**Background**

Small steel fabricators and repair shops cut plate by hand because a fixed CNC table takes too much floor and money. They need a portable CNC cutter: a machine that is set up beside an existing cutting table, follows a program in steel plate, and is put away afterwards. They already own a plasma source. Some also want to cut thick plate with an oxy-fuel torch on the same machine. We expect to build 400 a year.

**Goals**

- Cut anywhere on a standard 1,500 x 3,000 mm plate.
- Move at 4,000 mm/min on both axes, against a drag from cables and hoses of 100 N along the plate and 60 N across it.
- Position in increments of 0.2 mm or finer.
- Find the plate's surface and hold the torch's height while cutting. Height stroke at least 90 mm, at 1,000 mm/min or more. The torch must not sink when power fails.
- Let the user free each axis by hand with the power off.
- Two people set it up in under an hour.

**Constraints**

- Complete machine, without stand or plasma source, no more than 95 kg; no piece longer than 4 m.
- It bolts to the user's own stand with M8 bolts.
- Machine torch with a 35 mm barrel; its lead and hoses pull on it with up to 30 N.
- Oxygen at 7 bar and propane at 1.5 bar, in 6 mm bore hose to ISO 3821. No gas may escape while no flame torch is connected, and arc and gas must never be commanded together.
- 220 V single phase, no more than 300 W.
- An emergency stop ends motion, arc and gas; releasing it starts nothing.
- Workshop air of 5 to 35 °C, with spatter, grinding dust and fumes.

The maker is a general machine builder with machining, sheet metal, welding and coating, and has suppliers for castings, extrusions, mouldings, forgings, rubber, electronics and standard parts.

**Design reasoning**

**One rail or two**

The plate sets the strokes, 3,000 by 1,500 mm, and the machine has to stand beside somebody else's table. A gantry on two rails is stiffer, but its second rail has to be set parallel over 3 m at every site. Even a light one, with 2,000 mm² of aluminium, adds 2,000 × 3,500 × 2.7e-6 = 19 kg to a machine that may weigh 95. I take one rail and a cantilever: a carriage runs along the rail, and a beam slides crosswise through the carriage with the torch at its end.

The price is a tipping moment. At full reach the beam's middle is 0.81 m from the rail's middle and the torch 1.90 m. I allow 12 kg for the beam with its rods and rack, and 90 N for lifter, torch and leads: 118 × 0.81 + 90 × 1.90 = 267 N m. So the rail must be wide, and bolted down.

The rail is a 6063 extrusion, 3,500 long and 244 wide, with closed cells against twist. Slots in its feet take square M8 nuts anywhere along the length. For the tracks I consider profiled guide rails, but they want a seat milled flat over 3.5 m, and their carriages dislike grinding dust. Instead, 10 mm hardened rods slide into grooves in the extrusion, whose lips are then rolled down on them. Bought grooved rollers grip the rods from both sides. With the rods 241 mm apart, the moment puts 267 / 0.241 = 1,100 N on each side, or 550 N on each of two rollers; weight adds some 110 N on the torch side. This load is axial to the rollers, and their supplier must confirm it.

The beam is a second extrusion, 48 wide and 2,040 long, with a rod in its top and one in its underside. Its four rollers stand on an upright plate, 280 apart. Six of the eight roller axles are eccentric by 0.9 mm. They take out the play, and those on the rail's torch side also square the beam. As a plain box with 4 mm walls the beam has at least 0.7e6 mm⁴, so 90 N at the end bends it 90 × 1,761³ / (3 × 70,000 × 0.7e6) = 3.3 mm. With an arc, the height control takes that up.

**Keeping the pinion in the rack**

A 20 mm ball screw over 3.3 m whirls at about 190 rpm on simple end bearings, and at 290 with one end held stiffly. Even with a 20 mm lead it needs 200 rpm for 4,000 mm/min, which leaves little margin, and it weighs 8 kg against less than 3 for a rack. I take racks of module 1.5, with a 20-tooth pinion that moves 94.2 mm a turn. Straight on a 200-step motor that is 0.47 mm a step, too coarse. An 18-tooth gear on a 72-tooth wheel brings it to 0.118 mm, and turns 1.2 N m into 1.2 × 4 / 0.015 = 320 N.

A fixed pinion would need a rack straight to hundredths. So motor, wheel and pinion ride on a swinging arm, and a spring presses the pinion in. The spring gives 32 N at 142 mm from the pivot; the pinion is at 52 mm, so the teeth get about 86 N. The pivot lies on the rack's pitch line, so thrust has no lever to swing the arm. What remains is the tooth angle: at 227 N it pushes out with 227 × tan 20° = 83 N, just 3 N below the spring's, on an estimated torque. At the 320 N stall it is 116 N, and only tooth friction of about 0.09 or more keeps the pinion in. So before release a stiffer spring must give more than 116 × 52 / 142 = 42.5 N at the same length; screwing this one in further would keep the pinion from clearing the rack.

The pinions overhang their arms, so each shaft gets a second bush beyond the wheel. An outrigger carries it, dowelled to the arm and reaching through a slot in the mounting plate.

The racks are steel on aluminium. From the middle of the rail's row of screws to the last one is 1,587 mm, over which the two metals grow apart by 0.26 mm for 15 K. The rack's 5.2 mm holes leave M4 screws 0.6 mm each way. Position tolerances of 0.3 mm each way in rail and rack can use that up, so the pair's mismatch must be limited to 0.34 mm.

**Finding the plate and staying off it**

A belt or rack would let the torch sink without power. A Tr 10 x 2 screw has a lead angle of 4.0°, below the friction angle of steel on bronze, nearly 6° at a friction of 0.1. A 600 rpm gear motor gives 1,200 mm/min. Two 12 mm chromed bars in long ball bushes guide the torch clamp.

The bars' bridge only lies on the bronze nut. When the nozzle meets the plate, the nut runs on, and after 0.8 mm a float switch opens; there are 4 mm of float in all. A bought height controller then lifts to pierce height and follows the arc voltage.

**Two gases, one arc**

Both gases pass brass inlets at the beam's far end, hoses inside the beam, and solenoid valves on the lifter that are shut at rest. On plain barbs only the hoses' colours would prevent a swap, so the inlets have threaded unions, G 3/8 left-hand for propane and G 1/4 right-hand for oxygen. A nut and a tail for 6 mm hose come loose with each, and aren't in the model. Each outlet is a self-sealing coupling with a flashback arrestor. A plasma / off / flame switch routes the CNC's output to the arc relay or to the gas relays. A 150 W, 24 V supply feeds everything but the fan through the latching stop button.

**Shop work and order of building**

At 400 a year, two extrusion dies pay and casting moulds for the small parts don't. Even walls and screw ports suit the dies. Plates are cut and drilled, and arms, outriggers, roller bars and the clamp are milled from 6061 bar. Axles, pivot posts and the lead screw are turned. The housing is 1.5 mm sheet, laser cut, bent, welded and coated. Its sides are slotted from below, so it lifts off with the beam in place. Motors, controllers, rollers, valves, hoses and torch are bought.

Rods and rack go on the rail first. The chassis runs on from the open end, which an end plate then closes. Drives, stepper drivers and relay board follow while everything is open. The beam is fed through, and the lifter, hoses, cap and torch come next. Then the eccentrics and springs are set, the beam is squared to the rail, and the housing drops over, with heat shield and socket plate last. The lift motor's stand is tightened only after the coupling has centred it.

**Check against the brief**

- Plate size: met, 3,104 and 1,540 mm between the stops. The long axes have hard stops and software limits, but no switches.
- Speed and drag: 4,000 mm/min needs 170 rpm. With an estimated 0.85 N m left there, thrust is 227 N against 100 and 60; to be tested.
- Increment: met, 0.118 mm.
- Height: stroke and speed met, 100 mm between the switches and 1,200 mm/min. Surface finding and holding without power are to be tested. With a flame there is no arc voltage to follow: holding the height is missed until a capacitive sensor and its controller are added.
- Freeing by hand: missed, as the housing must come off first. With the present springs it takes 59 N at the rail drive and an estimated 62 to 66 N at the beam drive, whose own weight adds to its spring. Each drive arm needs a release lever outside the housing that stays where it is set. What has to be worked out is how it swings the arm by the 4° that clear the teeth, some 10 mm at the spring, holds it there, and still lets the housing lift off. The height axis can only be turned at its coupling, and needs a knob there.
- Set-up time: to be tested.
- Mass: estimated at 85 kg; to be weighed. Longest piece: met, 3,516 mm over the end plates' screws.
- M8 bolts and 35 mm torch: met; the clamp's bore is 35.05. There is no sleeve for thinner torches and no breakaway holder.
- Pull of lead and hoses: 30 N with some 20 N of torch and clamp takes 50 × 4.5 × tan 10° = 40 N mm at the lead screw, of the motor's 100; to be tested. More than 20 N upward lifts the clamp off the nut, so the lead needs a support on the lifter.
- Gas: the bore is 4 mm through inlets and valves; leaks and flow are to be tested. Neither hose's union fits the other's inlet.
- Arc or gas, never both: met by the switch for the CNC's commands. Against a relay that sticks shut, the relay board still needs an interlock.
- Power: met; even at half efficiency, the 150 W supply draws 300 W.
- Stop: provided for in the circuit; to be tested on each machine, also that the controllers power up idle when the button is released.
- Temperature and dust: wipers, a fan filter and sealed rollers are fitted; life is to be tested. The steel rods bow the aluminium beam by an estimated 1.5 mm at full reach for 10 K. That is mostly along the plate, so a correction in the controller has to be worked out.

Unbolted, the machine tips at about two thirds of its cross stroke, and sooner when the torch's lead and hoses pull on it, so the stand's bolts are not optional. Whenever they aren't tight, in setting up and in taking down, the beam must be held where it balances over the rail. Without the leads' 30 N that is (118 × 0.81 + 60 × 1.90) / 178 = 1.18 m back from full reach. There two M6 lock screws in the beam's back, one on each side of the carriage, leave it 20 mm of play. They go in before the bolts are loosened and come out once the bolts are tight. The one on the torch's side is first in and last out, as the beam must be slid outward to reach it past the heat shield. In work both are parked at the beam's far end.

The model below still lacks the release levers, the height axis's knob, the stiffer springs, the lead's support, the flame's height control and the relay board's interlock, and must not be released without them.

design.py (build123d, millimetres) builds the pieces and their assembly, and ends with product, the parts list, where each made piece names the folder of its shop programs. Part 1 of 4:

FILE: design.py
"""Portable cantilever CNC plasma cutter: a carriage on a rail, a beam through the carriage, a torch lifter on the beam."""
from collections import namedtuple
from math import acos, asin, cos, degrees, pi, radians, sin, tan

from build123d import *


# Rail: origin on the floor, in the middle of the near end
RAIL_L, RAIL_HALF, RAIL_H, RAIL_WALL = 3500, 122, 84, 3.5
FOOT_X, ARCH_X, ARCH_Z = 92, 69, 35
RIDGE_X, LEDGE_X, LEDGE_Z, VALLEY_Z, DOME_X, DOME_Z = 101, 90, 72, 66.5, 64, 85
RAIL_PORTS = [(111, 63), (93.5, 19)]
PORT_WAYS, PORT_OPEN = (-90, 45), 60  # the screw ports, tapped M5 for the end plates, are open toward the hollow
FOOT_SLOT_X, FOOT_SLOT, FOOT_NECK, FOOT_LIP = 108, (13.5, 7), 8.5, 3.5  # T-slots that keep DIN 557 M8 square nuts from turning
ROD_D, ROD_SUNK = 10, 1.5  # the rod's middle lies under the surface
GROOVE_W, LIP_T, LIP_OPEN, LIP_ROLLED = 10.2, 1.4, 3, 2.3  # its groove as extruded; how far the lips stand beyond its middle
ROD_SHORT = 1  # at each end, so that the end plates seat on the aluminium
RAIL_ROD_X, RAIL_ROD_Z = RAIL_HALF - ROD_SUNK, 74
PLATE_T, EAR_X, EAR_W, EAR_Z = 3, 130, 12, 66

# Racks and gears
RACK_M, RACK_H, RACK_T, RACK_SCREW_Y, RACK_HOLE = 1.5, 12, 10, 4.3, 5.2  # wide for M4: the row is long, and aluminium grows more than steel
RACK_PITCH, RACK_LINE = pi * RACK_M, RACK_H - RACK_M
RAIL_RACK_TEETH, BEAM_RACK_TEETH, RACK_SCREW_PITCH = 690, 390, 138
PINION_TEETH, PINION_W = 20, 11
GEAR_M, GEAR_TEETH, WHEEL_TEETH, BACKLASH = 1, 18, 72, 0.06
PINION_R = RACK_M * PINION_TEETH / 2

# Track rollers, LFR 5201-10 pattern: bore 12, 35 x 15.9, for a 10 rod
ROLLER_BORE, ROLLER_D, ROLLER_W, ROLLER_HUB, ROLLER_REACH = 12, 35, 15.9, 19, 20.65
ROLLER_OFF, ROLLER_SPAN, ECCENTRIC = 12, 280, 0.9  # mounting face to groove; between rollers; throw
AXLE_GRIP, AXLE_HEX, AXLE_HEAD, AXLE_M, AXLE_L = 15, 18, 6, 10, 30
AXLE_SEAT = -ROLLER_OFF - ROLLER_W / 2

# Carriage: origin under the base plate, in the middle of the housing's front
CARRIAGE_Y, CARRIAGE_Z = 1285, 91
CASE_W, CASE_L, CASE_H, KNEE_Z, SLOPE_RUN, SHEET, BEND_R = 350, 400, 259, 104, 155, 1.5, 1.5
HOOD_LINE = [(0, 0), (0, KNEE_Z), (SLOPE_RUN, CASE_H), (CASE_L, CASE_H), (CASE_L, 0)]
CASE_PLAY, END_PLAY, CASE_HOLE = 0.5, 0.7, 6  # the welded, coated housing drops over the chassis, and its wide holes take M5
BASE_T, BASE_X, BASE_Y = 10, CASE_W / 2 - SHEET - CASE_PLAY, SHEET + END_PLAY + PLATE_T
BASE_L = CASE_L - 2 * BASE_Y
BAR_X, BAR_W, BAR_H, BAR_POCKET_R = 127, 40, 32, 20
ROLLER_X = RAIL_ROD_X + ROLLER_REACH
WIPER_SCREW_X, WIPER_X, WIPER_H, WIPER_PRESS, WIPER_SET = 135, (123, 147), 14, 0.2, 1
END_SCREW_X, RAIL_WIPER_SCREW_X, SIDE_SCREW_Y = 101, 60, (50, 200, 350)
BEAM_Y, BEAM_Z = 215, 95  # the beam's front face and underside
SUPPORT_W, SUPPORT_H, SUPPORT_T, WINDOW_SCREWS_Z = 2 * (BASE_X - PLATE_T), 230, AXLE_GRIP, (40, 120, 200)
WIRE_WAY_AT, WIRE_WAY, EDGING_T, EDGING_LIP = (72, 97), (84, 116, 15), 1.5, 4  # the wires pass the support here, under the beam
SHIELD_GAP, SHIELD_T, SHIELD_DROP = 15, 1.5, 31
SHIELD_POSTS = [(40, 50), (130, 182), (170, 225), (365, 234), (330, 33)]
STOP_BUTTON_AT = (200, 227)
CNC_W, CNC_H, CNC_T, CNC_BODY, CNC_HOLES = 298, 202, 5, (264, 168, 50), (280, 182)
THC_W, THC_L, THC_H, THC_Y, THC_HOLES = 250, 180, 71, 182, (264, 145)
SOCKET_PLATE, SOCKET_PLATE_Z, SOCKET_PLATE_HOLES, HATCH = (290, 170), 135, (270, 150), (250, 130)
FAN_AT, FAN_PITCH, FILTER_T, VENTS_AT, MAINS_AT, MAINS_SCREW_X = (90, 20), 50, 5, (110, 55), (-90, -20), 20
PLASMA_SOCKET_AT, GLAND_AT, BEAM_SOCKET_AT, MODE_SWITCH_AT = (-25, -40), (30, -40), (85, -40), (-15, 25)
SUPPLY_AT, SUPPLY_HOLES, DRIVERS_AT, DRIVER_PITCH = (40, 338), (117, 77), [(62, 65), (62, 165)], 112
EARTHS_AT = [(-120 + 18 * k, 370) for k in range(4)]  # one screw for each earth wire
PLATE_EARTH_AT, HOOD_EARTH_AT, BOARD_AT = (-55, 10), (140, -100), (-45, 100)
BOARD_SIZE, BOARD_T, BOARD_HOLES, BOARD_GAP, TERMINAL_PITCH = (120, 80), 1.6, (110, 70), 8, 5.08
TERMINALS = {"supply": (-42, -33, 2), "stop": (-28, -33, 2), "rail driver": (-14, -33, 2), "beam driver": (0, -33, 2),
             "height": (14, -33, 2), "cnc": (28, -33, 2), "fan": (42, -33, 2),
             "outputs": (-40, 33, 3), "oxygen": (-16, 33, 2), "preheat": (10, 33, 2), "torch": (38, 33, 2)}  # x, y, poles

# Drive: origin where the pinion's axis meets the mounting face, the rack at -y
RAIL_PINION_Y, BEAM_PINION_X = 190, 20
DRIVE_SLOT, NECK_D, SHAFT_D, SHAFT_PLAY = (40, 59), 15, 12, 0.04  # pinion and outrigger pass through the slot
WHEEL_Z, WHEEL_W, WHEEL_HUB, WHEEL_L = 3, 8, 22, 12.5
KEY_W, KEY_L, KEY_DEPTH, KEY_Z = 4, 10, 2.5, 9  # DIN 6885 A 4 x 4 x 10
BUSH_D, BUSH_FLANGE, BUSH_T, BUSH_L, BUSH_TIGHT = 18, 24, 3, 12, 0.04  # s7 in a reamed H7 hole
ARM_Z, ARM_H, ARM_SHELF, ARM_HALF, BOSS_R, LUG_HALF = 18.1, 24, 6, 30, 15, 10
NECK_BUSH_D, NECK_BUSH_L, OUTRIGGER_HALF, OUTRIGGER_FOOT = 21, 15, 14, (39, 53)  # the outrigger reaches round the wheel, and bears the shaft close to its pinion
DOWEL_D, DOWEL_L, DOWEL_X, DOWEL_FITS = 4, 20, 8.5, (-0.02, 0.02)  # tight in the arm, free in the outrigger
MOTOR_X, LUG_X, LUG_Y = GEAR_M * (GEAR_TEETH + WHEEL_TEETH) / 2, 90, LUG_HALF - ARM_HALF
PIVOT = (-52, -PINION_R)  # on the rack's pitch line: the thrust, either way, doesn't swing the pinion out
MOTOR_SIDE, MOTOR_L, MOTOR_PITCH, MOTOR_PILOT, MOTOR_SHAFT = 56.4, 56, 47.14, 38.1, 8
GEAR_Z, GEAR_W, GEAR_HUB, GEAR_L, GEAR_SCREW_Z = 2, 10, 15, 18, 14
CLIP_Z = ARM_Z + ARM_H + BUSH_T + 0.3
POST_D, POST_SIDE, POST_H, LUG_Z = 20, 16, 38, ARM_Z + ARM_H / 2
POST_Y = LUG_Y - LUG_HALF - 3 - POST_SIDE / 2
SPRING_D, SPRING_WIRE, SPRING_COILS, SPRING_FREE, SPRING_L = 14, 1.5, 10, 44, 32  # 32 N on the lug, 86 N at the teeth
SEAT_T, SEAT_L, SEAT_D, RELEASE = 2, 21.7, 10.5, 4

# Beam: origin at the left end, at the foot of the front face
BEAM_X, BEAM_L, BEAM_W, BEAM_WALL, BEAM_FACE, BEAM_CHAMFER = -1155, 2040, 48, 4, (10, 72), 8
SHOULDER_Z, RIB_Y, RIB_Z, BEAM_ROD_Y = 76, 30, 89.5, 39
BEAM_RODS_Z = (ROD_SUNK, RIB_Z - ROD_SUNK)
BEAM_PORTS = [(y, z) for y in (9, 39) for z in (15, 66)]
INLET_Y, INLET_Z, INLET_HEX, INLET_M, GAS_BORE = 24, (62, 17), 17, 10, 4
HOSE_D, HOSE_BORE, HOSE_HOLES, HOSE_HOLE_D = 12, 6, [(BEAM_L - 95, 47), (BEAM_L - 50, 33)], 25
BEAM_WINDOW = [(-3, -3), (30, -3), (30, -6.5), (51, -6.5), (51, 96), (30, 96), (30, 91), (15, 91), (15, 79), (-3, 79)]  # 3 clear of beam and rack
WINDOW_PLATE = [(-14, BASE_T - BEAM_Z), (73, BASE_T - BEAM_Z), (73, 125), (3, 125), (3, 93), (-14, 93)]
BEAM_SLOT = [(-6, -150), (65, -150), (65, 118), (11, 118), (11, 85), (-6, 85)]  # in the sides and the shield
CROSS_RANGE, BEAM_STOP_Z = (-595, 945), 78  # stop screws in the back
LOCK_RANGE, BEAM_PARK_X = (-240, -220), (8, 20)  # lock screws hold the beam where it balances while the stand's bolts are loose; in work they are parked
CABLE_X, CABLE_Y, CABLE_Z = 15, 16, 40  # the lifter's cable runs inside the beam, and leaves at the end away from the cut

# Lifter: origin on the screw's axis, at the underside
LIFT_LEFT, LIFT_RIGHT, LIFT_HALF, LIFT_H, LIFT_DROP, LIFT_T = -71, 39, 50, 175, 8, 10
LIFT_CORNERS = (24, 20)  # the cover's slanted corners, left and right
COVER_LINE = [(LIFT_LEFT, LIFT_CORNERS[0] - LIFT_HALF), (LIFT_LEFT + LIFT_CORNERS[0], -LIFT_HALF), (LIFT_RIGHT - LIFT_CORNERS[1], -LIFT_HALF),
              (LIFT_RIGHT, LIFT_CORNERS[1] - LIFT_HALF), (LIFT_RIGHT, LIFT_HALF - SHEET)]
LIFT_FACE, LIFT_BACK, LIFT_FRONT = LIFT_LEFT + LIFT_T, LIFT_HALF - SHEET, -25
LIFT_LEVELS = (LIFT_T / 2, LIFT_H - LIFT_T / 2)
FRAME_SCREW_Y, COVER_SCREW_Y, BACK_SCREW_X = (-13, 36), (-15, 30), (-35, 22)
LIFT_BAR_D, LIFT_BAR_Y, LIFT_UP, LIFT_DOWN = 12, 30, 6, 97
BALL_BUSH_D, BALL_BUSH_L, FLANGE_W, FLANGE_T, FLANGE_PCD, FLANGE_GRIP = 21, 57, 32, 6, 32, 1.9  # LMK12LUU
YOKE_L, YOKE_W, YOKE_H, SCREW_D, SCREW_LEAD = 60, 20, 18, 10, 2  # Tr 10 x 2, ISO 2904
BUFFER_AT, BUFFER_D, BUFFER_H, STRIKER_SCREW_X = (-26, 18), 15, 20, 10
STRIKER_Z = LIFT_T + BUFFER_H + LIFT_DOWN
BRIDGE_Z, BRIDGE_T, FLOAT_SCREW_X, FLOAT_SCREW_L = STRIKER_Z + PLATE_T + YOKE_H, 6, 20, 25
FLOAT = FLOAT_SCREW_L - YOKE_H - PLATE_T
SCREW_Z, SCREW_L, BEARING_BORE, BEARING_D, BEARING_W = 30, 155.5, 8, 22, 7  # bearing 608
JOURNAL_D, BEARING_SEAT = BEARING_BORE + 0.005, BEARING_D - 0.01  # k5 and M7
STAND_W, STAND_H, STAND_WALL, STAND_L, STAND_X, STAND_SLANT, STAND_SCREW_Y = 50, 32, 3, 60, -5, 30, 31
COUPLING_Z, COUPLING_D, COUPLING_L, COUPLING_STEP, COUPLING_SCREWS_Z = 179, 25, 21, 7, (4, 14)
GEAR_MOTOR_OFF, GEAR_MOTOR_SHAFT = 7, 6
GEAR_MOTOR_HOLES = [(-GEAR_MOTOR_OFF + 15.5 * cos(radians(a)), 15.5 * sin(radians(a))) for a in (120, 180, 240)]
SWITCH_PITCH, SWITCH_T, SWITCH_FREE, SWITCH_STROKE, PLUNGER_X = 9.5, 6.4, 11.7, 3.7, -2.5  # long stroke; it trips at 1.2
SWITCH_PRESS, FLOAT_PRESS = 2.7, 2  # at the lift's stops; while the torch hangs on the nut
SWITCH_Y, TAPPET_X, TAPPET_L, TAPPET_OUT = (33, 30), -57, 5, 1.5  # top, bottom; a set screw sets each switch's point
TORCH_Y, TORCH_D, CLAMP_T, RING_R, SLIT, JAW_X, JAW_HALF = -110, 35, 20, 24, 2, -40, 9
CLAMP_Z, TORCH_BORE = -FLANGE_T - LIFT_UP - CLAMP_T, TORCH_D + 0.05
RACK_WAY_AT, RACK_WAY_D = (19.5, TORCH_Y), 9  # the torch's rack slides through the clamp
BOX_POST_AT, BOX_POST_D, BOX_POST_L = (30, -98), 12, 34
VALVES_X, VALVE_Z, VALVE_SIDE, VALVE_PITCH = (8, 80), 48, 22, 27  # fuel, oxygen
GROMMET_AT, GROMMET_HOLE = (-50, 22), 14
WIRE_CLIP_AT, WIRE_CLIP_D, WIRE_CLIP_W, WIRE_CLIP_T = (-49, 8), 10, 10, 1.2  # keeps the wires to the grommet under the striker
WIRE_CLIP_Z, WIRE_CLIP_SCREW_X, WIRE_CLIP_GRIP = WIRE_CLIP_D / 2 + WIRE_CLIP_T, 13, 2.6

# Where the groups stand
CARRIAGE = Pos(0, CARRIAGE_Y, CARRIAGE_Z)
BEAM = CARRIAGE * Pos(BEAM_X, BEAM_Y, BEAM_Z)
LIFTER = BEAM * Pos(BEAM_L - LIFT_LEFT, -LIFT_FRONT, -LIFT_DROP)
SUPPORT_Y = BEAM_Y + BEAM_ROD_Y + ROLLER_OFF
RAIL_PINION_X, BEAM_PINION_Z = -RIDGE_X + RACK_LINE + PINION_R, BEAM_Z + SHOULDER_Z + RACK_LINE + PINION_R
RAIL_DRIVE = Plane((RAIL_PINION_X, RAIL_PINION_Y, BASE_T), (0, -1, 0), (0, 0, 1)).location
BEAM_DRIVE = Plane((BEAM_PINION_X, SUPPORT_Y + SUPPORT_T, BEAM_PINION_Z), (-1, 0, 0), (0, 1, 0)).location
RAIL_REACH, BEAM_REACH = CARRIAGE_Z + BASE_T - LEDGE_Z - 1, SUPPORT_Y + SUPPORT_T - BEAM_Y - RIB_Y + PINION_W + 0.5
RAIL_RACK = Plane((-RIDGE_X, CARRIAGE_Y + RAIL_PINION_Y - 287 * RACK_PITCH, LEDGE_Z + RACK_T), (0, 1, 0), (0, 0, -1)).location
BEAM_RACK = Plane((BEAM_PINION_X - BEAM_X - 222 * RACK_PITCH, RIB_Y, SHOULDER_Z), (1, 0, 0), (0, -1, 0)).location
SLOPE = Plane((0, SLOPE_RUN / 2, (KNEE_Z + CASE_H) / 2), (1, 0, 0), (0, KNEE_Z - CASE_H, SLOPE_RUN)).location
ROOF = Pos(0, THC_Y + THC_L / 2, CASE_H)
REAR = Plane((0, CASE_L, SOCKET_PLATE_Z), (-1, 0, 0), (0, 1, 0)).location
BOARD = Plane((BOARD_AT[0], SUPPORT_Y + SUPPORT_T, BOARD_AT[1]), (-1, 0, 0), (0, 1, 0)).location

# Features that many pieces share
RIGHT, LEFT, BACK, FRONT, UP, DOWN = (1, 0, 0), (-1, 0, 0), (0, 1, 0), (0, -1, 0), (0, 0, 1), (0, 0, -1)
CUT, LOW = Mode.SUBTRACT, (Align.CENTER, Align.CENTER, Align.MIN)
PITCH = {2: 0.4, 3: 0.5, 4: 0.7, 5: 0.8, 6: 1, 16: 1.5, SCREW_D: SCREW_LEAD}
CLEAR = {3: 3.4, 4: 4.5, 5: 5.5, 6: 6.6}
CLINCH_HOLE, SINK = 5.4, 2.24  # self-clinching nut M4; an ISO 10642 head over its thread
Bore = namedtuple("Bore", "at along d depth thread thread_depth sink", defaults=(0, 0, 0))


def plain(at, along, d, depth):
    return Bore(Vector(at), Vector(along), d, depth)


def sunk(at, along, thread, depth):
    return Bore(Vector(at), Vector(along), CLEAR[thread], depth, sink=round(SINK * thread + 0.1, 1))


def tapped(at, along, thread, length, through=False):
    core = round(thread - PITCH[thread], 1)
    return Bore(Vector(at), Vector(along), core, length if through else length + 2 * PITCH[thread], thread, length)


def facing(at, way):
    return Plane(at, z_dir=way).location


def drill(holes):
    add([facing(hole.at, hole.along) * drilled(*hole[2:]) for hole in holes], mode=CUT)


def drilled(d, depth, thread, thread_depth, sink):
    mouth = [(sink, 0), (d, (sink - d) / 2)] if sink else [(thread, 0), (thread, thread_depth), (d, thread_depth)] if thread else [(d, 0)]
    return turned(mouth[:2] if thread_depth == depth else [*mouth, (d, depth)])


def seats(frame, holes, grip):
    """Where the screws stand that go into these holes through a piece of thickness grip."""
    return [frame * facing(hole.at - hole.along * grip, -hole.along) for hole in holes]


def point(frame, *at):
    return (frame * Pos(*at)).position


def corners(width, height):
    return [(x * width / 2, y * height / 2) for x in (-1, 1) for y in (-1, 1)]


def block(x, y, z, mode=Mode.ADD):
    with Locations((x[0], y[0], z[0])):
        Box(x[1] - x[0], y[1] - y[0], z[1] - z[0], align=Align.MIN, mode=mode)


def disc(d, z0, z1, mode=Mode.ADD):
    with Locations((0, 0, z0)):
        Cylinder(d / 2, z1 - z0, align=LOW, mode=mode)


def circles(places, d, mode=CUT):
    with Locations(*places):
        Circle(d / 2, mode=mode)


def hexagon(flats, z0, z1, mode=Mode.ADD):
    with BuildSketch(Plane.XY.offset(z0)) as section:
        RegularPolygon(flats / 2, 6, major_radius=False)
    extrude(section.sketch, z1 - z0, mode=mode)


def turned(profile, bore=0):
    """A solid about z from its (diameter, z) steps."""
    with BuildPart() as piece:
        with BuildSketch(Plane.XZ):
            Polygon((bore / 2, profile[0][1]), *[(d / 2, z) for d, z in profile], (bore / 2, profile[-1][1]), align=None)
        revolve(axis=Axis.Z)
    return piece.part


def ring(bore, d, z0, z1):
    return turned([(d, z0), (d, z1)], bore)


def folded(line, thickness):
    """The section of a bent sheet whose outside runs clockwise along line."""
    with BuildSketch() as section:
        with BuildLine():
            FilletPolyline(*line, radius=BEND_R + thickness)
            offset(amount=thickness, side=Side.RIGHT)
        make_face()
    return section.sketch


def gear_section(module, teeth):
    """Involute teeth of 20 degrees, the first on +x."""
    pitch_r = module * teeth / 2
    base_r, root_r, tip_r = pitch_r * cos(radians(20)), pitch_r - 1.25 * module, pitch_r + module

    def flank(r, k, side):
        pressure = acos(min(1, base_r / r))
        half = (pi * module / 2 - BACKLASH) / (2 * pitch_r) + tan(radians(20)) - radians(20) - tan(pressure) + pressure
        return r * cos(2 * pi * k / teeth + side * half), r * sin(2 * pi * k / teeth + side * half)

    edges, radii = [], (max(base_r, root_r), pitch_r, tip_r)
    for k in range(teeth):
        for side in (-1, 1):
            edges.append(Edge.make_three_point_arc(*[flank(r, k, side) for r in radii]))
            if root_r < base_r:
                edges.append(Edge.make_line(flank(root_r, k, side), flank(base_r, k, side)))
        edges += [Edge.make_line(flank(tip_r, k, -1), flank(tip_r, k, 1)), Edge.make_line(flank(root_r, k, 1), flank(root_r, k + 1, -1))]
    return Face(Wire(edges))


def rod_seats(section, places, rolled):
    """Grooves at places (x, y, angle): extruded open, with upright lips that are then rolled down on the rod."""
    with BuildSketch() as lips:
        if rolled:
            Circle(ROD_D / 2 + LIP_T)
            split(bisect_by=Plane.YZ.offset(LIP_ROLLED), keep=Keep.BOTTOM)
        else:
            Rectangle(LIP_OPEN, GROOVE_W + 2 * LIP_T, align=(Align.MIN, Align.CENTER))
    with BuildSketch() as groove:
        Circle(ROD_D / 2) if rolled else SlotCenterPoint((LIP_OPEN, 0), (0, 0), GROOVE_W)
    with BuildSketch() as seated:
        add(section)
        with Locations(*[Location((x, y), angle) for x, y, angle in places]):
            add(lips.sketch)
            add(groove.sketch, mode=CUT)
    return seated.sketch


# Rail
def rack_screws(teeth):
    steps = int(teeth * RACK_PITCH / RACK_SCREW_PITCH)
    return [(teeth * RACK_PITCH / 2 + (k - steps / 2) * RACK_SCREW_PITCH, RACK_SCREW_Y) for k in range(steps + 1)]


def rack_holes(teeth):
    return [plain((x, y, RACK_T), DOWN, RACK_HOLE, RACK_T) for x, y in rack_screws(teeth)]


def make_rack(teeth):
    """Both ends lie in the middle of a gap."""
    flank, root = tan(radians(20)), RACK_LINE - 1.25 * RACK_M
    tooth = [(side * (RACK_PITCH / 4 - BACKLASH / 2 - (y - RACK_LINE) * flank), y) for side, y in ((1, root), (1, RACK_H), (-1, RACK_H), (-1, root))]
    with BuildPart() as rack:
        with BuildSketch():
            Polygon((0, root), (0, 0), (teeth * RACK_PITCH, 0), (teeth * RACK_PITCH, root),
                    *[((k - 0.5) * RACK_PITCH + x, y) for k in range(teeth, 0, -1) for x, y in tooth], align=None)
            circles(rack_screws(teeth), RACK_HOLE)
        extrude(amount=RACK_T)
    return rack.part


def make_rail_rack():
    return make_rack(RAIL_RACK_TEETH)


def make_beam_rack():
    return make_rack(BEAM_RACK_TEETH)

RAIL_RACK_HOLES = [tapped(point(RAIL_RACK, x, y, RACK_T), DOWN, 4, 9, through=True) for x, y in rack_screws(RAIL_RACK_TEETH)]
RAIL_END_HOLES = [tapped((side * x, y, z), way, 5, 15) for y, way in ((0, BACK), (RAIL_L, FRONT)) for side in (-1, 1) for x, z in RAIL_PORTS]

def rail_outline():
    with BuildSketch() as outline:
        with BuildLine():
            Polyline((0, ARCH_Z), (ARCH_X, ARCH_Z), (FOOT_X, 0), (RAIL_HALF, 0), (RAIL_HALF, RAIL_H), (RAIL_HALF - 4, RAIL_H),
                     (RAIL_HALF - 5.5, RAIL_H - 1.5), (RIDGE_X + 5.5, RAIL_H - 1.5), (RIDGE_X + 4, RAIL_H), (RIDGE_X, RAIL_H),
                     (RIDGE_X, LEDGE_Z), (LEDGE_X, LEDGE_Z), (LEDGE_X - 2, VALLEY_Z), (DOME_X, VALLEY_Z))
            mirror(about=Plane.YZ)
            ThreePointArc((DOME_X, VALLEY_Z), (0, DOME_Z), (-DOME_X, VALLEY_Z))
        make_face()
    return outline.sketch


def rail_section(rolled=True):
    floor, ceiling, web, wall = ARCH_Z + RAIL_WALL, VALLEY_Z - RAIL_WALL, DOME_X - RAIL_WALL / 2, RAIL_HALF - RAIL_WALL
    with BuildSketch() as hollows:
        Polygon((web + RAIL_WALL, floor), (ARCH_X + 2, floor), (FOOT_X - 10, 22), (FOOT_X + 3, 22), (FOOT_X + 3, 15), (wall, 15), (wall, ceiling), (web + RAIL_WALL, ceiling), align=None)
        fillet(hollows.vertices(), 2)
        circles(RAIL_PORTS, 11)
        circles(RAIL_PORTS, 4.2, Mode.ADD)
        with Locations(*[Location(at, way) for at, way in zip(RAIL_PORTS, PORT_WAYS)]):
            Polygon((0, 0), *[(6, side * 6 * tan(radians(PORT_OPEN / 2))) for side in (-1, 1)], align=None)
        with Locations((RIDGE_X + 7.5, RAIL_ROD_Z)):
            RectangleRounded(7, 9, 2)
        with Locations((FOOT_SLOT_X, FOOT_LIP + FOOT_SLOT[1] / 2)):
            RectangleRounded(*FOOT_SLOT, 0.5)
        with Locations((FOOT_SLOT_X, FOOT_LIP)):
            Rectangle(FOOT_NECK, 2 * FOOT_LIP)
        mirror(about=Plane.YZ)
        with BuildLine():
            Polyline((-web, ceiling), (-web, floor), (web, floor), (web, ceiling))
            ThreePointArc((web, ceiling), (0, DOME_Z - RAIL_WALL), (-web, ceiling))
        make_face()
    return rod_seats(rail_outline() - hollows.sketch, [(RAIL_ROD_X, RAIL_ROD_Z, 0), (-RAIL_ROD_X, RAIL_ROD_Z, 180)], rolled)


def make_rail(rolled=True):
    with BuildPart() as rail:
        extrude(Plane.XZ * rail_section(rolled), RAIL_L, dir=BACK)
        drill(RAIL_RACK_HOLES + RAIL_END_HOLES)
    return rail.part


def make_rail_rod():
    return ring(0, ROD_D, ROD_SHORT, RAIL_L - ROD_SHORT)


def make_end_plate():
    """Its ears cover the rods' ends and stop the carriage."""
    with BuildPart() as plate:
        with BuildSketch():
            add(rail_outline())
            with Locations(*[(side * (EAR_X - EAR_W / 2), (EAR_Z + RAIL_H) / 2) for side in (-1, 1)]):
                RectangleRounded(EAR_W, RAIL_H - EAR_Z, 2)
            circles([(side * x, z) for side in (-1, 1) for x, z in RAIL_PORTS], CLEAR[5])
            for x in (-FOOT_SLOT_X, FOOT_SLOT_X):  # the square nuts for the stand's bolts slide in here, level with the slot's floor
                with BuildLine():
                    ThreePointArc((x - 10, FOOT_LIP), (x, 13.5), (x + 10, FOOT_LIP))
                    Line((x - 10, FOOT_LIP), (x + 10, FOOT_LIP))
                make_face(mode=CUT)
        extrude(amount=PLATE_T)
    return plate.part


# Carriage
ROLLERS_Y = [(CASE_L + side * ROLLER_SPAN) / 2 for side in (-1, 1)]
RAIL_AXLES = [(side * ROLLER_X, y) for side in (1, -1) for y in ROLLERS_Y]  # all eccentric: the torch side's square the beam, the others take up the play
BEAM_AXLES = [(side * ROLLER_SPAN / 2, BEAM_Z + z) for z in (BEAM_RODS_Z[0] - ROLLER_REACH, BEAM_RODS_Z[1] + ROLLER_REACH) for side in (-1, 1)]
BAR_SCREWS_Y, SUPPORT_SCREWS_X, POSTS = (150, 250), (-115, -40, 40, 115), [PIVOT, (LUG_X, POST_Y)]


def post_holes(drive, thickness):
    return [sunk(point(drive, x, y, -thickness), point(drive, 0, 0, 1) - drive.position, 6, thickness) for x, y in POSTS]


BASE_BAR_HOLES = [sunk((side * ROLLER_X, y, BASE_T), DOWN, 6, BASE_T) for side in (1, -1) for y in BAR_SCREWS_Y]
BASE_SUPPORT_HOLES = [sunk((x, SUPPORT_Y + SUPPORT_T / 2, 0), UP, 6, BASE_T) for x in SUPPORT_SCREWS_X]
BASE_SUPPLY_HOLES = [plain((SUPPLY_AT[0] + x, SUPPLY_AT[1] + y, 0), UP, CLEAR[3], BASE_T) for x, y in corners(*SUPPLY_HOLES)]
BASE_DRIVER_HOLES = [tapped((x + side * DRIVER_PITCH / 2, y, BASE_T), DOWN, 4, BASE_T, through=True) for x, y in DRIVERS_AT for side in (-1, 1)]
BASE_EARTH_HOLES = [tapped((x, y, BASE_T), DOWN, 4, BASE_T, through=True) for x, y in EARTHS_AT]
BASE_ENDS = ((BASE_Y, BACK), (CASE_L - BASE_Y, FRONT))
BASE_END_HOLES = [tapped((side * END_SCREW_X, y, BASE_T / 2), way, 5, 13) for y, way in BASE_ENDS for side in (-1, 1)]
BASE_WIPER_HOLES = [tapped((side * RAIL_WIPER_SCREW_X, y, BASE_T / 2), way, 3, 8) for y, way in BASE_ENDS for side in (-1, 1)]
BASE_SIDE_HOLES = [tapped((side * BASE_X, y, BASE_T / 2), (-side, 0, 0), 5, 12) for side in (-1, 1) for y in SIDE_SCREW_Y]
BASE_HOLES = [*[plain((x, y, BASE_T), DOWN, AXLE_M + 0.1, BASE_T) for x, y in RAIL_AXLES], *BASE_BAR_HOLES, *BASE_SUPPORT_HOLES,
              *post_holes(RAIL_DRIVE, BASE_T), *BASE_SUPPLY_HOLES, *BASE_DRIVER_HOLES, *BASE_EARTH_HOLES, *BASE_END_HOLES, *BASE_WIPER_HOLES, *BASE_SIDE_HOLES]


def drive_slot():
    width, reach = DRIVE_SLOT
    with BuildSketch() as slot:
        Circle(width / 2)
        Rectangle(width, reach, align=(Align.CENTER, Align.MIN))
        fillet(slot.vertices().group_by(Axis.Y)[-1], 3)
    return slot.sketch


def base_outline():
    with BuildSketch() as outline:
        with Locations((0, CASE_L / 2)):
            Rectangle(2 * BASE_X, BASE_L)
        add(Location((RAIL_PINION_X, RAIL_PINION_Y), -90) * drive_slot(), mode=CUT)
    return outline.sketch


def make_base_plate():
    with BuildPart() as plate:
        extrude(base_outline(), BASE_T)
        drill(BASE_HOLES)
    return plate.part


BAR_ROOF = AXLE_GRIP - BASE_T
BAR_POCKETS = [(ROLLER_X - BAR_X, y - CASE_L / 2) for y in ROLLERS_Y]
BAR_AXLE_HOLES = [plain((x, y, 0), DOWN, AXLE_M + 0.8, BAR_ROOF) for x, y in BAR_POCKETS]  # the base plate alone places the axles
BAR_HOLES = [tapped((ROLLER_X - BAR_X, y - CASE_L / 2, 0), DOWN, 6, 17) for y in BAR_SCREWS_Y]
BAR_END_HOLES = [tapped((WIPER_SCREW_X - BAR_X, side * BASE_L / 2, RAIL_ROD_Z - CARRIAGE_Z), (0, -side, 0), 4, 9) for side in (-1, 1)]


def bar_pockets():
    with BuildSketch() as pockets:
        with Locations(*[(x - BAR_POCKET_R, y) for x, y in BAR_POCKETS]):
            SlotCenterToCenter(2 * BAR_POCKET_R, 2 * BAR_POCKET_R)
    return pockets.sketch


def make_roller_bar():
    with BuildPart() as bar:
        block((0, BAR_W), (-BASE_L / 2, BASE_L / 2), (-BAR_H, 0))
        extrude(Pos(0, 0, -BAR_H) * bar_pockets(), BAR_H - BAR_ROOF, mode=CUT)
        drill(BAR_AXLE_HOLES + BAR_HOLES + BAR_END_HOLES)
    return bar.part


WIPER_REACH = WIPER_SCREW_X - RAIL_ROD_X


def make_rod_wiper():
    """Rubber, set against the rod in its slot; on the rail it is the carriage's buffer too."""
    with BuildPart() as wiper:
        with BuildSketch():
            RectangleRounded(WIPER_X[1] - WIPER_X[0], WIPER_H, 1)
            circles([(-WIPER_REACH, 0)], ROD_D - 2 * WIPER_PRESS)
            SlotCenterToCenter(2 * WIPER_SET, CLEAR[4], mode=CUT)
        extrude(amount=PLATE_T)
    return wiper.part


RAIL_WIPER_HOLES = [sunk((side * RAIL_WIPER_SCREW_X, CARRIAGE_Z + BASE_T / 2, PLATE_T), DOWN, 3, PLATE_T) for side in (-1, 1)]


def rail_wiper_outline():
    """It follows the rail's top, and passes over the rack at either end of the carriage."""
    gap, over_rack = 1.5, LEDGE_Z + RACK_T + 4
    with BuildSketch() as outline:
        with BuildLine():
            Polyline((0, CARRIAGE_Z + BASE_T), (RAIL_HALF, CARRIAGE_Z + BASE_T), (RAIL_HALF, over_rack), (LEDGE_X - 3, over_rack),
                     (LEDGE_X - 3, VALLEY_Z + gap), (DOME_X + gap, VALLEY_Z + gap))
            mirror(about=Plane.YZ)
            ThreePointArc((DOME_X + gap, VALLEY_Z + gap), (0, DOME_Z + gap), (-DOME_X - gap, VALLEY_Z + gap))
        make_face()
        circles([(side * END_SCREW_X, CARRIAGE_Z + BASE_T / 2) for side in (-1, 1)], CASE_HOLE)
    return outline.sketch


def make_rail_wiper():
    with BuildPart() as wiper:
        extrude(rail_wiper_outline(), PLATE_T, dir=UP)
        drill(RAIL_WIPER_HOLES)
    return wiper.part


BEAM_WIPERS = [(BEAM_Y + BEAM_ROD_Y, BEAM_Z + z + way * WIPER_REACH, way) for z, way in zip(BEAM_RODS_Z, (-1, 1))]
WINDOW_WIPER_HOLES = [tapped((y, z, PLATE_T), DOWN, 4, PLATE_T, through=True) for y, z, _ in BEAM_WIPERS]


def window_outline():
    with BuildSketch() as outline:
        with Locations((BEAM_Y, BEAM_Z)):
            Polygon(*WINDOW_PLATE, align=None)
            Polygon(*BEAM_WINDOW, align=None, mode=CUT)
        fillet(outline.vertices(), 1.5)
        circles([(SUPPORT_Y + SUPPORT_T / 2, z) for z in WINDOW_SCREWS_Z], CLEAR[5])
    return outline.sketch


def make_window_plate():
    """It stays on the chassis and closes the slot in the housing's side, carries the beam's wipers, and stops the beam."""
    with BuildPart() as plate:
        extrude(window_outline(), PLATE_T, dir=UP)
        drill(WINDOW_WIPER_HOLES)
    return plate.part


SUPPORT_END_HOLES = [tapped((side * SUPPORT_W / 2, SUPPORT_Y + SUPPORT_T / 2, z), (-side, 0, 0), 5, 11) for side in (-1, 1) for z in WINDOW_SCREWS_Z]
SUPPORT_AXLE_HOLES = [plain((x, SUPPORT_Y, z), BACK, AXLE_M + 0.1, SUPPORT_T) for x, z in BEAM_AXLES]
SUPPORT_BOARD_HOLES = [tapped(point(BOARD, x, y), FRONT, 3, 8) for x, y in corners(*BOARD_HOLES)]
SUPPORT_HOLES = [*SUPPORT_AXLE_HOLES, *post_holes(BEAM_DRIVE, SUPPORT_T), *SUPPORT_BOARD_HOLES, *SUPPORT_END_HOLES,
                 *[tapped(hole.at + (0, 0, BASE_T), UP, 6, 17) for hole in BASE_SUPPORT_HOLES]]


def support_outline(stock=0):
    with BuildSketch() as outline:
        with Locations((-SUPPORT_W / 2, BASE_T - stock)):
            Rectangle(SUPPORT_W, SUPPORT_H - BASE_T + stock, align=Align.MIN)
        add(Pos(BEAM_PINION_X, BEAM_PINION_Z) * drive_slot(), mode=CUT)
        fillet(outline.vertices().group_by(Axis.Y)[-1], 10)
        with Locations(WIRE_WAY_AT):
            RectangleRounded(*WIRE_WAY, mode=CUT)
        with Locations((-65, 195)):  # saves weight
            RectangleRounded(90, 38, 10, mode=CUT)
    return outline.sketch


def make_beam_support():
    with BuildPart() as support:
        extrude(Plane.XZ.offset(-SUPPORT_Y) * support_outline(), SUPPORT_T, dir=BACK)
        drill(SUPPORT_HOLES)
    return support.part


AXLE_JOURNAL = [(ROLLER_BORE - 0.02, AXLE_SEAT), (ROLLER_BORE - 0.02, -1), (ROLLER_BORE - 0.1, -0.5)]
AXLE_SHANK = [(AXLE_M, -0.5), (AXLE_M, AXLE_L - 1), (AXLE_M - 2, AXLE_L)]


def make_axle(throw=0):
    with BuildPart() as axle:
        hexagon(AXLE_HEX, AXLE_SEAT - AXLE_HEAD, AXLE_SEAT)
        add(turned(AXLE_JOURNAL))
        with Locations((-throw, 0, 0)):
            add(turned(AXLE_SHANK))
    return axle.part


def make_eccentric_axle():
    return make_axle(ECCENTRIC)


SPACER_D, SPACER_BORE, SPACER_L = 18, 12.1, ROLLER_OFF - ROLLER_W / 2


def make_roller_spacer():
    return ring(SPACER_BORE, SPACER_D, 0, SPACER_L)


# Drives
def shaft_profile(reach):
    """Pinion, a neck that runs in the outrigger, and a journal for the wheel and the arm's bush that ends in a groove for a DIN 6799 clip."""
    tip, neck, journal = 2 * (PINION_R + RACK_M), NECK_D - SHAFT_PLAY, SHAFT_D - SHAFT_PLAY
    return [(tip, -reach), (tip, PINION_W - reach), (neck + 2, PINION_W - reach), (neck, PINION_W - reach + 1),
            (neck, WHEEL_Z), (journal, WHEEL_Z), *CLIP_END]


CLIP_GROOVE, CLIP_W = 9, 1.15
CLIP_END = [(SHAFT_D - SHAFT_PLAY, CLIP_Z), (CLIP_GROOVE, CLIP_Z), (CLIP_GROOVE, CLIP_Z + CLIP_W), (SHAFT_D - SHAFT_PLAY, CLIP_Z + CLIP_W),
            (SHAFT_D - SHAFT_PLAY, CLIP_Z + 3.3), (SHAFT_D - SHAFT_PLAY - 1, CLIP_Z + 3.8)]
KEYWAY = Plane((SHAFT_D / 2 - KEY_DEPTH, 0, KEY_Z), (0, 0, 1), (1, 0, 0))


def make_pinion_shaft(reach):
    with BuildPart() as shaft:
        add(turned(shaft_profile(reach)[2:]))
        extrude(Pos(0, 0, -reach) * gear_section(RACK_M, PINION_TEETH), PINION_W, dir=UP)
        with BuildSketch(KEYWAY):
            SlotOverall(KEY_L, KEY_W)
        extrude(amount=KEY_DEPTH, mode=CUT)
    return shaft.part


def make_rail_pinion():
    return make_pinion_shaft(RAIL_REACH)


def make_beam_pinion():
    return make_pinion_shaft(BEAM_REACH)


HUB_KEYWAY, HUB_KEYWAY_W = SHAFT_D / 2 + 1.8, KEY_W + 0.01  # DIN 6885, JS9: the drive reverses


def make_gear_wheel():
    with BuildPart() as wheel:
        extrude(gear_section(GEAR_M, WHEEL_TEETH), WHEEL_W, dir=UP)
        disc(WHEEL_HUB, WHEEL_W, WHEEL_L)
        disc(SHAFT_D, 0, WHEEL_L, CUT)
        block((0, HUB_KEYWAY), (-HUB_KEYWAY_W / 2, HUB_KEYWAY_W / 2), (0, WHEEL_L), CUT)
    return wheel.part


GEAR_BORE = MOTOR_SHAFT + 0.02
GEAR_HOLE = tapped((GEAR_HUB / 2, 0, GEAR_SCREW_Z), LEFT, 3, GEAR_HUB / 2 - 2, through=True)


def make_motor_gear():
    with BuildPart() as gear:
        extrude(gear_section(GEAR_M, GEAR_TEETH), GEAR_W, dir=UP)
        disc(GEAR_HUB, GEAR_W, GEAR_L)
        disc(GEAR_BORE, 0, GEAR_L, CUT)
        drill([GEAR_HOLE])
    return gear.part


ARM_STEP, MOTOR_REGISTER = (MOTOR_X - ARM_HALF - 2, MOTOR_X + ARM_HALF + 2), MOTOR_PILOT + 0.1
ARM_MOTOR_HOLES = [tapped((MOTOR_X + x, y, ARM_SHELF), DOWN, 4, ARM_SHELF, through=True) for x, y in corners(MOTOR_PITCH, MOTOR_PITCH)]
ARM_LUG_HOLE = plain((LUG_X, LUG_Y + LUG_HALF, ARM_H / 2), FRONT, 8.5, 2 * LUG_HALF)
OUTRIGGER_Y = sum(OUTRIGGER_FOOT) / 2
DOWELS = [(side * DOWEL_X, OUTRIGGER_Y) for side in (-1, 1)]
ARM_EAR_HOLE, OUTRIGGER_HOLE = plain((0, OUTRIGGER_Y, ARM_H), DOWN, CLEAR[6], ARM_H), tapped((0, OUTRIGGER_Y, ARM_Z), DOWN, 6, 14)


def arm_outline():
    with BuildSketch() as outline:
        with Locations((MOTOR_X, 0)):
            RectangleRounded(2 * ARM_HALF, 2 * ARM_HALF, 3)
        SlotCenterPoint(Vector(PIVOT) / 4, PIVOT, 2 * BOSS_R)
        with Locations((LUG_X - LUG_HALF, LUG_Y)):
            RectangleRounded(4 * LUG_HALF, 2 * LUG_HALF, 3)
        RectangleRounded(2 * OUTRIGGER_HALF, OUTRIGGER_FOOT[1], 3, align=(Align.CENTER, Align.MIN))  # the ear for the outrigger
        Rectangle(MOTOR_X, ARM_HALF, align=Align.MIN)
        fillet([v for v in outline.vertices() if abs(abs(v.X - MOTOR_X) - ARM_HALF) < 0.01 and abs(v.Y) < ARM_HALF - 4
                or abs(abs(v.X) - OUTRIGGER_HALF) < 0.01 and v.Y < OUTRIGGER_Y], 8)
    return outline.sketch


def make_drive_arm():
    with BuildPart() as arm:
        extrude(arm_outline(), ARM_H)
        block(ARM_STEP, (-ARM_HALF, OUTRIGGER_FOOT[1]), (ARM_SHELF, ARM_H), CUT)
        with Locations((0, 0, ARM_H), (*PIVOT, ARM_H)):
            Hole(BUSH_D / 2)
        with Locations((MOTOR_X, 0, ARM_H)):
            Hole(MOTOR_REGISTER / 2)
        with Locations(*DOWELS):
            Hole((DOWEL_D + DOWEL_FITS[0]) / 2)
        drill([*ARM_MOTOR_HOLES, ARM_LUG_HOLE, ARM_EAR_HOLE])
    return arm.part


def outrigger_outline():
    with BuildSketch() as outline:
        Circle(OUTRIGGER_HALF)
        Rectangle(2 * OUTRIGGER_HALF, OUTRIGGER_FOOT[1], align=(Align.CENTER, Align.MIN))
        fillet(outline.vertices().group_by(Axis.Y)[-1], 3)
    return outline.sketch


def make_outrigger():
    with BuildPart() as outrigger:
        extrude(Pos(0, 0, -NECK_BUSH_L) * outrigger_outline(), NECK_BUSH_L + ARM_Z, dir=UP)
        block((-OUTRIGGER_HALF, OUTRIGGER_HALF), (-OUTRIGGER_HALF, OUTRIGGER_FOOT[0]), (0, ARM_Z), CUT)
        Hole(NECK_BUSH_D / 2)
        with Locations(*DOWELS):
            Hole((DOWEL_D + DOWEL_FITS[1]) / 2)
        drill([OUTRIGGER_HOLE])
    return outrigger.part


PIVOT_PROFILE = [(POST_D, 0), (POST_D, ARM_Z - BUSH_T), (SHAFT_D - SHAFT_PLAY, ARM_Z - BUSH_T), *CLIP_END]

POST_FOOT_HOLE = tapped((0, 0, 0), UP, 6, 17)
POST_CROSS_HOLE = tapped((0, POST_SIDE / 2, LUG_Z), FRONT, 6, POST_SIDE, through=True)


def make_pivot_post():
    with BuildPart() as post:
        add(turned(PIVOT_PROFILE))
        drill([POST_FOOT_HOLE])
    return post.part

def make_spring_post():
    with BuildPart() as post:
        Box(POST_SIDE, POST_SIDE, POST_H, align=LOW)
        drill([POST_FOOT_HOLE, POST_CROSS_HOLE])
    return post.part


SEAT_PROFILE, SEAT_BORE = [(SPRING_D + 1, 0), (SPRING_D + 1, SEAT_T), (SEAT_D, SEAT_T), (SEAT_D, SEAT_T + SEAT_L)], 6.2


def make_spring_seat():
    """The sleeve guides the spring, and stops the arm when the pinion is clear of the rack."""
    return turned(SEAT_PROFILE, SEAT_BORE)


def make_mesh_spring():
    return ring(SPRING_D - 2 * SPRING_WIRE, SPRING_D, 0, SPRING_L)


# Housing
CNC_SCREWS = [SLOPE * Pos(x, y) for x, y in corners(*CNC_HOLES)]
THC_SCREWS = [ROOF * Pos(x, y) for x, y in corners(*THC_HOLES)]
HATCH_SCREWS = [REAR * Pos(x, y) for x, y in corners(*SOCKET_PLATE_HOLES)]


def make_hood():
    with BuildPart() as hood:
        extrude(Plane.YZ * folded(HOOD_LINE, SHEET), CASE_W / 2, both=True)
        with BuildSketch(Plane(SLOPE)):
            RectangleRounded(CNC_BODY[0] + 2, CNC_BODY[1] + 2, 2)
        with BuildSketch(Plane(REAR)):
            RectangleRounded(*HATCH, 8)
            circles([HOOD_EARTH_AT], CLEAR[4], Mode.ADD)
        extrude(amount=-SHEET, mode=CUT)
        with Locations(*CNC_SCREWS, *THC_SCREWS, *HATCH_SCREWS):
            Cylinder(CLINCH_HOLE / 2, 3 * SHEET, mode=CUT)
        drill([plain(hole.at - hole.along * BASE_Y, hole.along, CASE_HOLE, SHEET) for hole in BASE_END_HOLES])
    return hood.part


def side_outline(inset, drop=0):
    """The housing seen from the side. The slot is open below, so that it lifts off with the beam in place."""
    with BuildSketch() as slot:
        with Locations((BEAM_Y, BEAM_Z)):
            Polygon(*BEAM_SLOT, align=None)
        fillet(slot.vertices(), 3)
    with BuildSketch() as outline:
        Polygon((0, -drop - inset), *HOOD_LINE[1:-1], (CASE_L, -drop - inset), align=None)
        fillet(outline.vertices().filter_by(lambda v: v.Y > 0), BEND_R + SHEET)
        if inset:
            offset(amount=-inset)
        add(slot.sketch, mode=CUT)
    return outline.sketch


def make_side(holes, d, vents=0):
    with BuildPart() as side:
        with BuildSketch():
            add(side_outline(SHEET))
            circles([(y, BASE_T / 2) for y in SIDE_SCREW_Y], CASE_HOLE)
            circles(holes, d)
            if vents:  # the filtered air leaves here, away from the cut
                with Locations(VENTS_AT), GridLocations(10, 1, vents, 1):
                    SlotOverall(36, 4.5, rotation=90, mode=CUT)
        extrude(amount=SHEET, dir=UP)
    return side.part


def make_left_side():
    return make_side([STOP_BUTTON_AT], 22.3, vents=10)  # the hole of a 22 mm push button


def make_right_side():
    return make_side(SHIELD_POSTS, CLEAR[6])


def make_heat_shield():
    with BuildPart() as shield:
        with BuildSketch() as sketch:
            add(side_outline(0, SHIELD_DROP))
            fillet(sketch.vertices().group_by(Axis.Y)[0], 5)
            circles(SHIELD_POSTS, CLEAR[6])
        extrude(amount=SHIELD_T, dir=UP)
    return shield.part


FAN_SCREWS = [(FAN_AT[0] + x, FAN_AT[1] + y) for x, y in corners(FAN_PITCH, FAN_PITCH)]
MAINS_SCREWS = [(MAINS_AT[0] + side * MAINS_SCREW_X, MAINS_AT[1]) for side in (-1, 1)]


def make_socket_plate():
    with BuildPart() as plate:
        with BuildSketch():
            RectangleRounded(*SOCKET_PLATE, 5)
            circles([*corners(*SOCKET_PLATE_HOLES), *FAN_SCREWS, PLATE_EARTH_AT], CLEAR[4])
            circles([PLASMA_SOCKET_AT, GLAND_AT], 16.2)  # GX16 socket and M16 gland
            circles([BEAM_SOCKET_AT], 20.3)  # GX20 socket
            circles([MODE_SWITCH_AT], 12.3)  # M12 toggle switch
            circles(MAINS_SCREWS, CLEAR[3])
            with Locations(MAINS_AT):  # IEC C14 inlet
                RectangleRounded(27.7, 47.7, 2, mode=CUT)
            for row in range(-3, 4):  # the fan's grille
                with Locations((FAN_AT[0], FAN_AT[1] + 7 * row)):
                    SlotOverall(56 - 2 * row ** 2, 4.5, mode=CUT)
        extrude(amount=SHEET)
    return plate.part


def make_relay_board():
    with BuildPart() as board:
        with BuildSketch():
            Rectangle(*BOARD_SIZE)
            circles(corners(*BOARD_HOLES), 3.2)
        extrude(amount=BOARD_T)
    return board.part


# Beam
BEAM_STOPS_X, BEAM_LOCK_X = [(-BEAM_X - far - BASE_X - 5, -BEAM_X - near + BASE_X + 5) for near, far in (CROSS_RANGE, LOCK_RANGE)]
BEAM_RACK_HOLES = [tapped(point(BEAM_RACK, x, y), BACK, 4, 7.2) for x, y in rack_screws(BEAM_RACK_TEETH)]
BEAM_STOP_HOLES, BEAM_LOCK_HOLES, BEAM_PARK_HOLES = [[tapped((x, BEAM_W, BEAM_STOP_Z), FRONT, 6, 10) for x in row]
                                                      for row in (BEAM_STOPS_X, BEAM_LOCK_X, BEAM_PARK_X)]
BEAM_END_HOLES = [tapped((x, y, z), way, 5, 15) for x, way in ((0, RIGHT), (BEAM_L, LEFT)) for y, z in BEAM_PORTS]
BEAM_HOSE_HOLES = [plain((x, BEAM_W, z), FRONT, HOSE_HOLE_D, BEAM_WALL + 1)._replace(sink=HOSE_HOLE_D + 2) for x, z in HOSE_HOLES]
BEAM_GLAND_HOLE = tapped((CABLE_X, BEAM_W, CABLE_Z), FRONT, 16, BEAM_WALL, through=True)
BEAM_HOLES = [*BEAM_HOSE_HOLES, BEAM_GLAND_HOLE, *BEAM_RACK_HOLES, *BEAM_STOP_HOLES, *BEAM_LOCK_HOLES, *BEAM_PARK_HOLES, *BEAM_END_HOLES]
BEAM_OUTLINE = [(0, BEAM_FACE[0]), (BEAM_CHAMFER, 0), (BEAM_W, 0), (BEAM_W, RIB_Z - 2), (BEAM_W - 2, RIB_Z), (RIB_Y + 3, RIB_Z), (RIB_Y, RIB_Z - 6),
                (RIB_Y, SHOULDER_Z), (BEAM_CHAMFER, SHOULDER_Z), (0, BEAM_FACE[1])]


def beam_section(rolled=True):
    with BuildSketch() as hollow:
        with Locations((BEAM_W / 2, SHOULDER_Z / 2)):
            Rectangle(BEAM_W - 2 * BEAM_WALL, SHOULDER_Z - 2 * BEAM_WALL)
        chamfer(hollow.vertices(), 7)
        circles(BEAM_PORTS, 11)
        circles([(BEAM_ROD_Y, BEAM_RODS_Z[0])], ROD_D + 2 * BEAM_WALL)
    with BuildSketch() as section:
        Polygon(*BEAM_OUTLINE, align=None)
        add(hollow.faces().sort_by(SortBy.AREA)[-1], mode=CUT)
        circles(BEAM_PORTS, 4.2)
    return rod_seats(section.sketch, [(BEAM_ROD_Y, z, angle) for z, angle in zip(BEAM_RODS_Z, (-90, 90))], rolled)


def make_beam(rolled=True):
    with BuildPart() as beam:
        extrude(Plane.YZ * beam_section(rolled), BEAM_L, dir=RIGHT)
        drill(BEAM_HOLES)
    return beam.part


def make_beam_rod():
    return ring(0, ROD_D, ROD_SHORT, BEAM_L - ROD_SHORT)


def make_beam_cap():
    with BuildPart() as cap:
        with BuildSketch():
            Polygon(*BEAM_OUTLINE, align=None)
            circles(BEAM_PORTS, CLEAR[5])
            circles([(INLET_Y, z) for z in INLET_Z], INLET_M + 0.3)
            with Locations((INLET_Y, CABLE_Z)), GridLocations(1, 8, 1, 3):  # vents, so that a leak can't collect in the beam
                SlotOverall(30, 4, mode=CUT)
        extrude(amount=PLATE_T)
    return cap.part


def barb(z, way):
    """The steps of a tail for a 6 mm hose, from its root at z."""
    return [(d, z + way * along) for d, along in ((HOSE_BORE, 0), (HOSE_BORE, 11), (7, 11), (7, 12), (5.6, BARB_L))]


BARB_L, INLET_HEAD, INLET_THREAD = 17, 5, 9
UNION_D, UNION_L = (16.66, 13.16), 12  # fuel G 3/8 left-hand, oxygen G 1/4 right-hand: neither hose fits the other's inlet
INLET_INNER = [(8.4, 0), (8.4, -2), (INLET_M, -2), (INLET_M, 0.8 - INLET_THREAD), (8.4, -INLET_THREAD), *barb(-INLET_THREAD, -1)]


def make_gas_inlet(d):
    """Outside, a union thread with a 60 degree seat for the hose's tail."""
    relief, end, seat = d - 2.4, INLET_HEAD + UNION_L, d - 4
    with BuildPart() as inlet:
        hexagon(INLET_HEX, 0, INLET_HEAD)
        add([turned([(relief, INLET_HEAD), (relief, INLET_HEAD + 2), (d, INLET_HEAD + 2), (d, end - 1), (d - 2, end)]), turned(INLET_INNER)])
        Hole(GAS_BORE / 2)
        add(turned([(GAS_BORE, end - (seat - GAS_BORE) / 2 / tan(radians(30))), (seat, end)]), mode=CUT)
    return inlet.part


def make_fuel_inlet():
    """Its union thread is left-hand, which the notches in the hexagon's corners mark."""
    with BuildPart() as inlet:
        add(make_gas_inlet(UNION_D[0]))
        add(ring(INLET_HEX + 0.6, 2 * INLET_HEX, 2, 3), mode=CUT)
    return inlet.part


def make_oxygen_inlet():
    return make_gas_inlet(UNION_D[1])


# Lifter
LIFT_BARS = [(0, -LIFT_BAR_Y), (0, LIFT_BAR_Y)]
SWITCH_OFF = TAPPET_OUT + SWITCH_FREE - SWITCH_PRESS
SWITCHES = [Plane((LIFT_FACE, y, z), (0, way, 0), RIGHT).location for y, way, z in
            zip(SWITCH_Y, (-1, 1), (STRIKER_Z + PLATE_T + LIFT_UP + SWITCH_OFF, STRIKER_Z - LIFT_DOWN - SWITCH_OFF))]
SIDE_BEAM_HOLES = [plain((LIFT_FACE, LIFT_FRONT + y, LIFT_DROP + z), LEFT, CLEAR[5], LIFT_T) for y, z in BEAM_PORTS]
SIDE_FRAME_HOLES = [sunk((LIFT_LEFT, y, z), RIGHT, 5, LIFT_T) for z in LIFT_LEVELS for y in FRAME_SCREW_Y]
SIDE_SWITCH_HOLES = [tapped(point(place, side * SWITCH_PITCH / 2, 0), LEFT, 2, 6.5) for place in SWITCHES for side in (-1, 1)]
SIDE_GLAND_HOLE = tapped((LIFT_LEFT, LIFT_FRONT + CABLE_Y, LIFT_DROP + CABLE_Z), RIGHT, 16, LIFT_T, through=True)
SIDE_HOLES = [*SIDE_BEAM_HOLES, *SIDE_FRAME_HOLES, *SIDE_SWITCH_HOLES, SIDE_GLAND_HOLE]
SIDE_PLATE_Z = (-LIFT_DROP, LIFT_H + 3)

def lifter_plate_outline():
    with BuildSketch() as outline:
        with Locations((LIFT_FRONT, SIDE_PLATE_Z[0])):
            Rectangle(LIFT_BACK - LIFT_FRONT, SIDE_PLATE_Z[1] - SIDE_PLATE_Z[0], align=Align.MIN)
    return outline.sketch
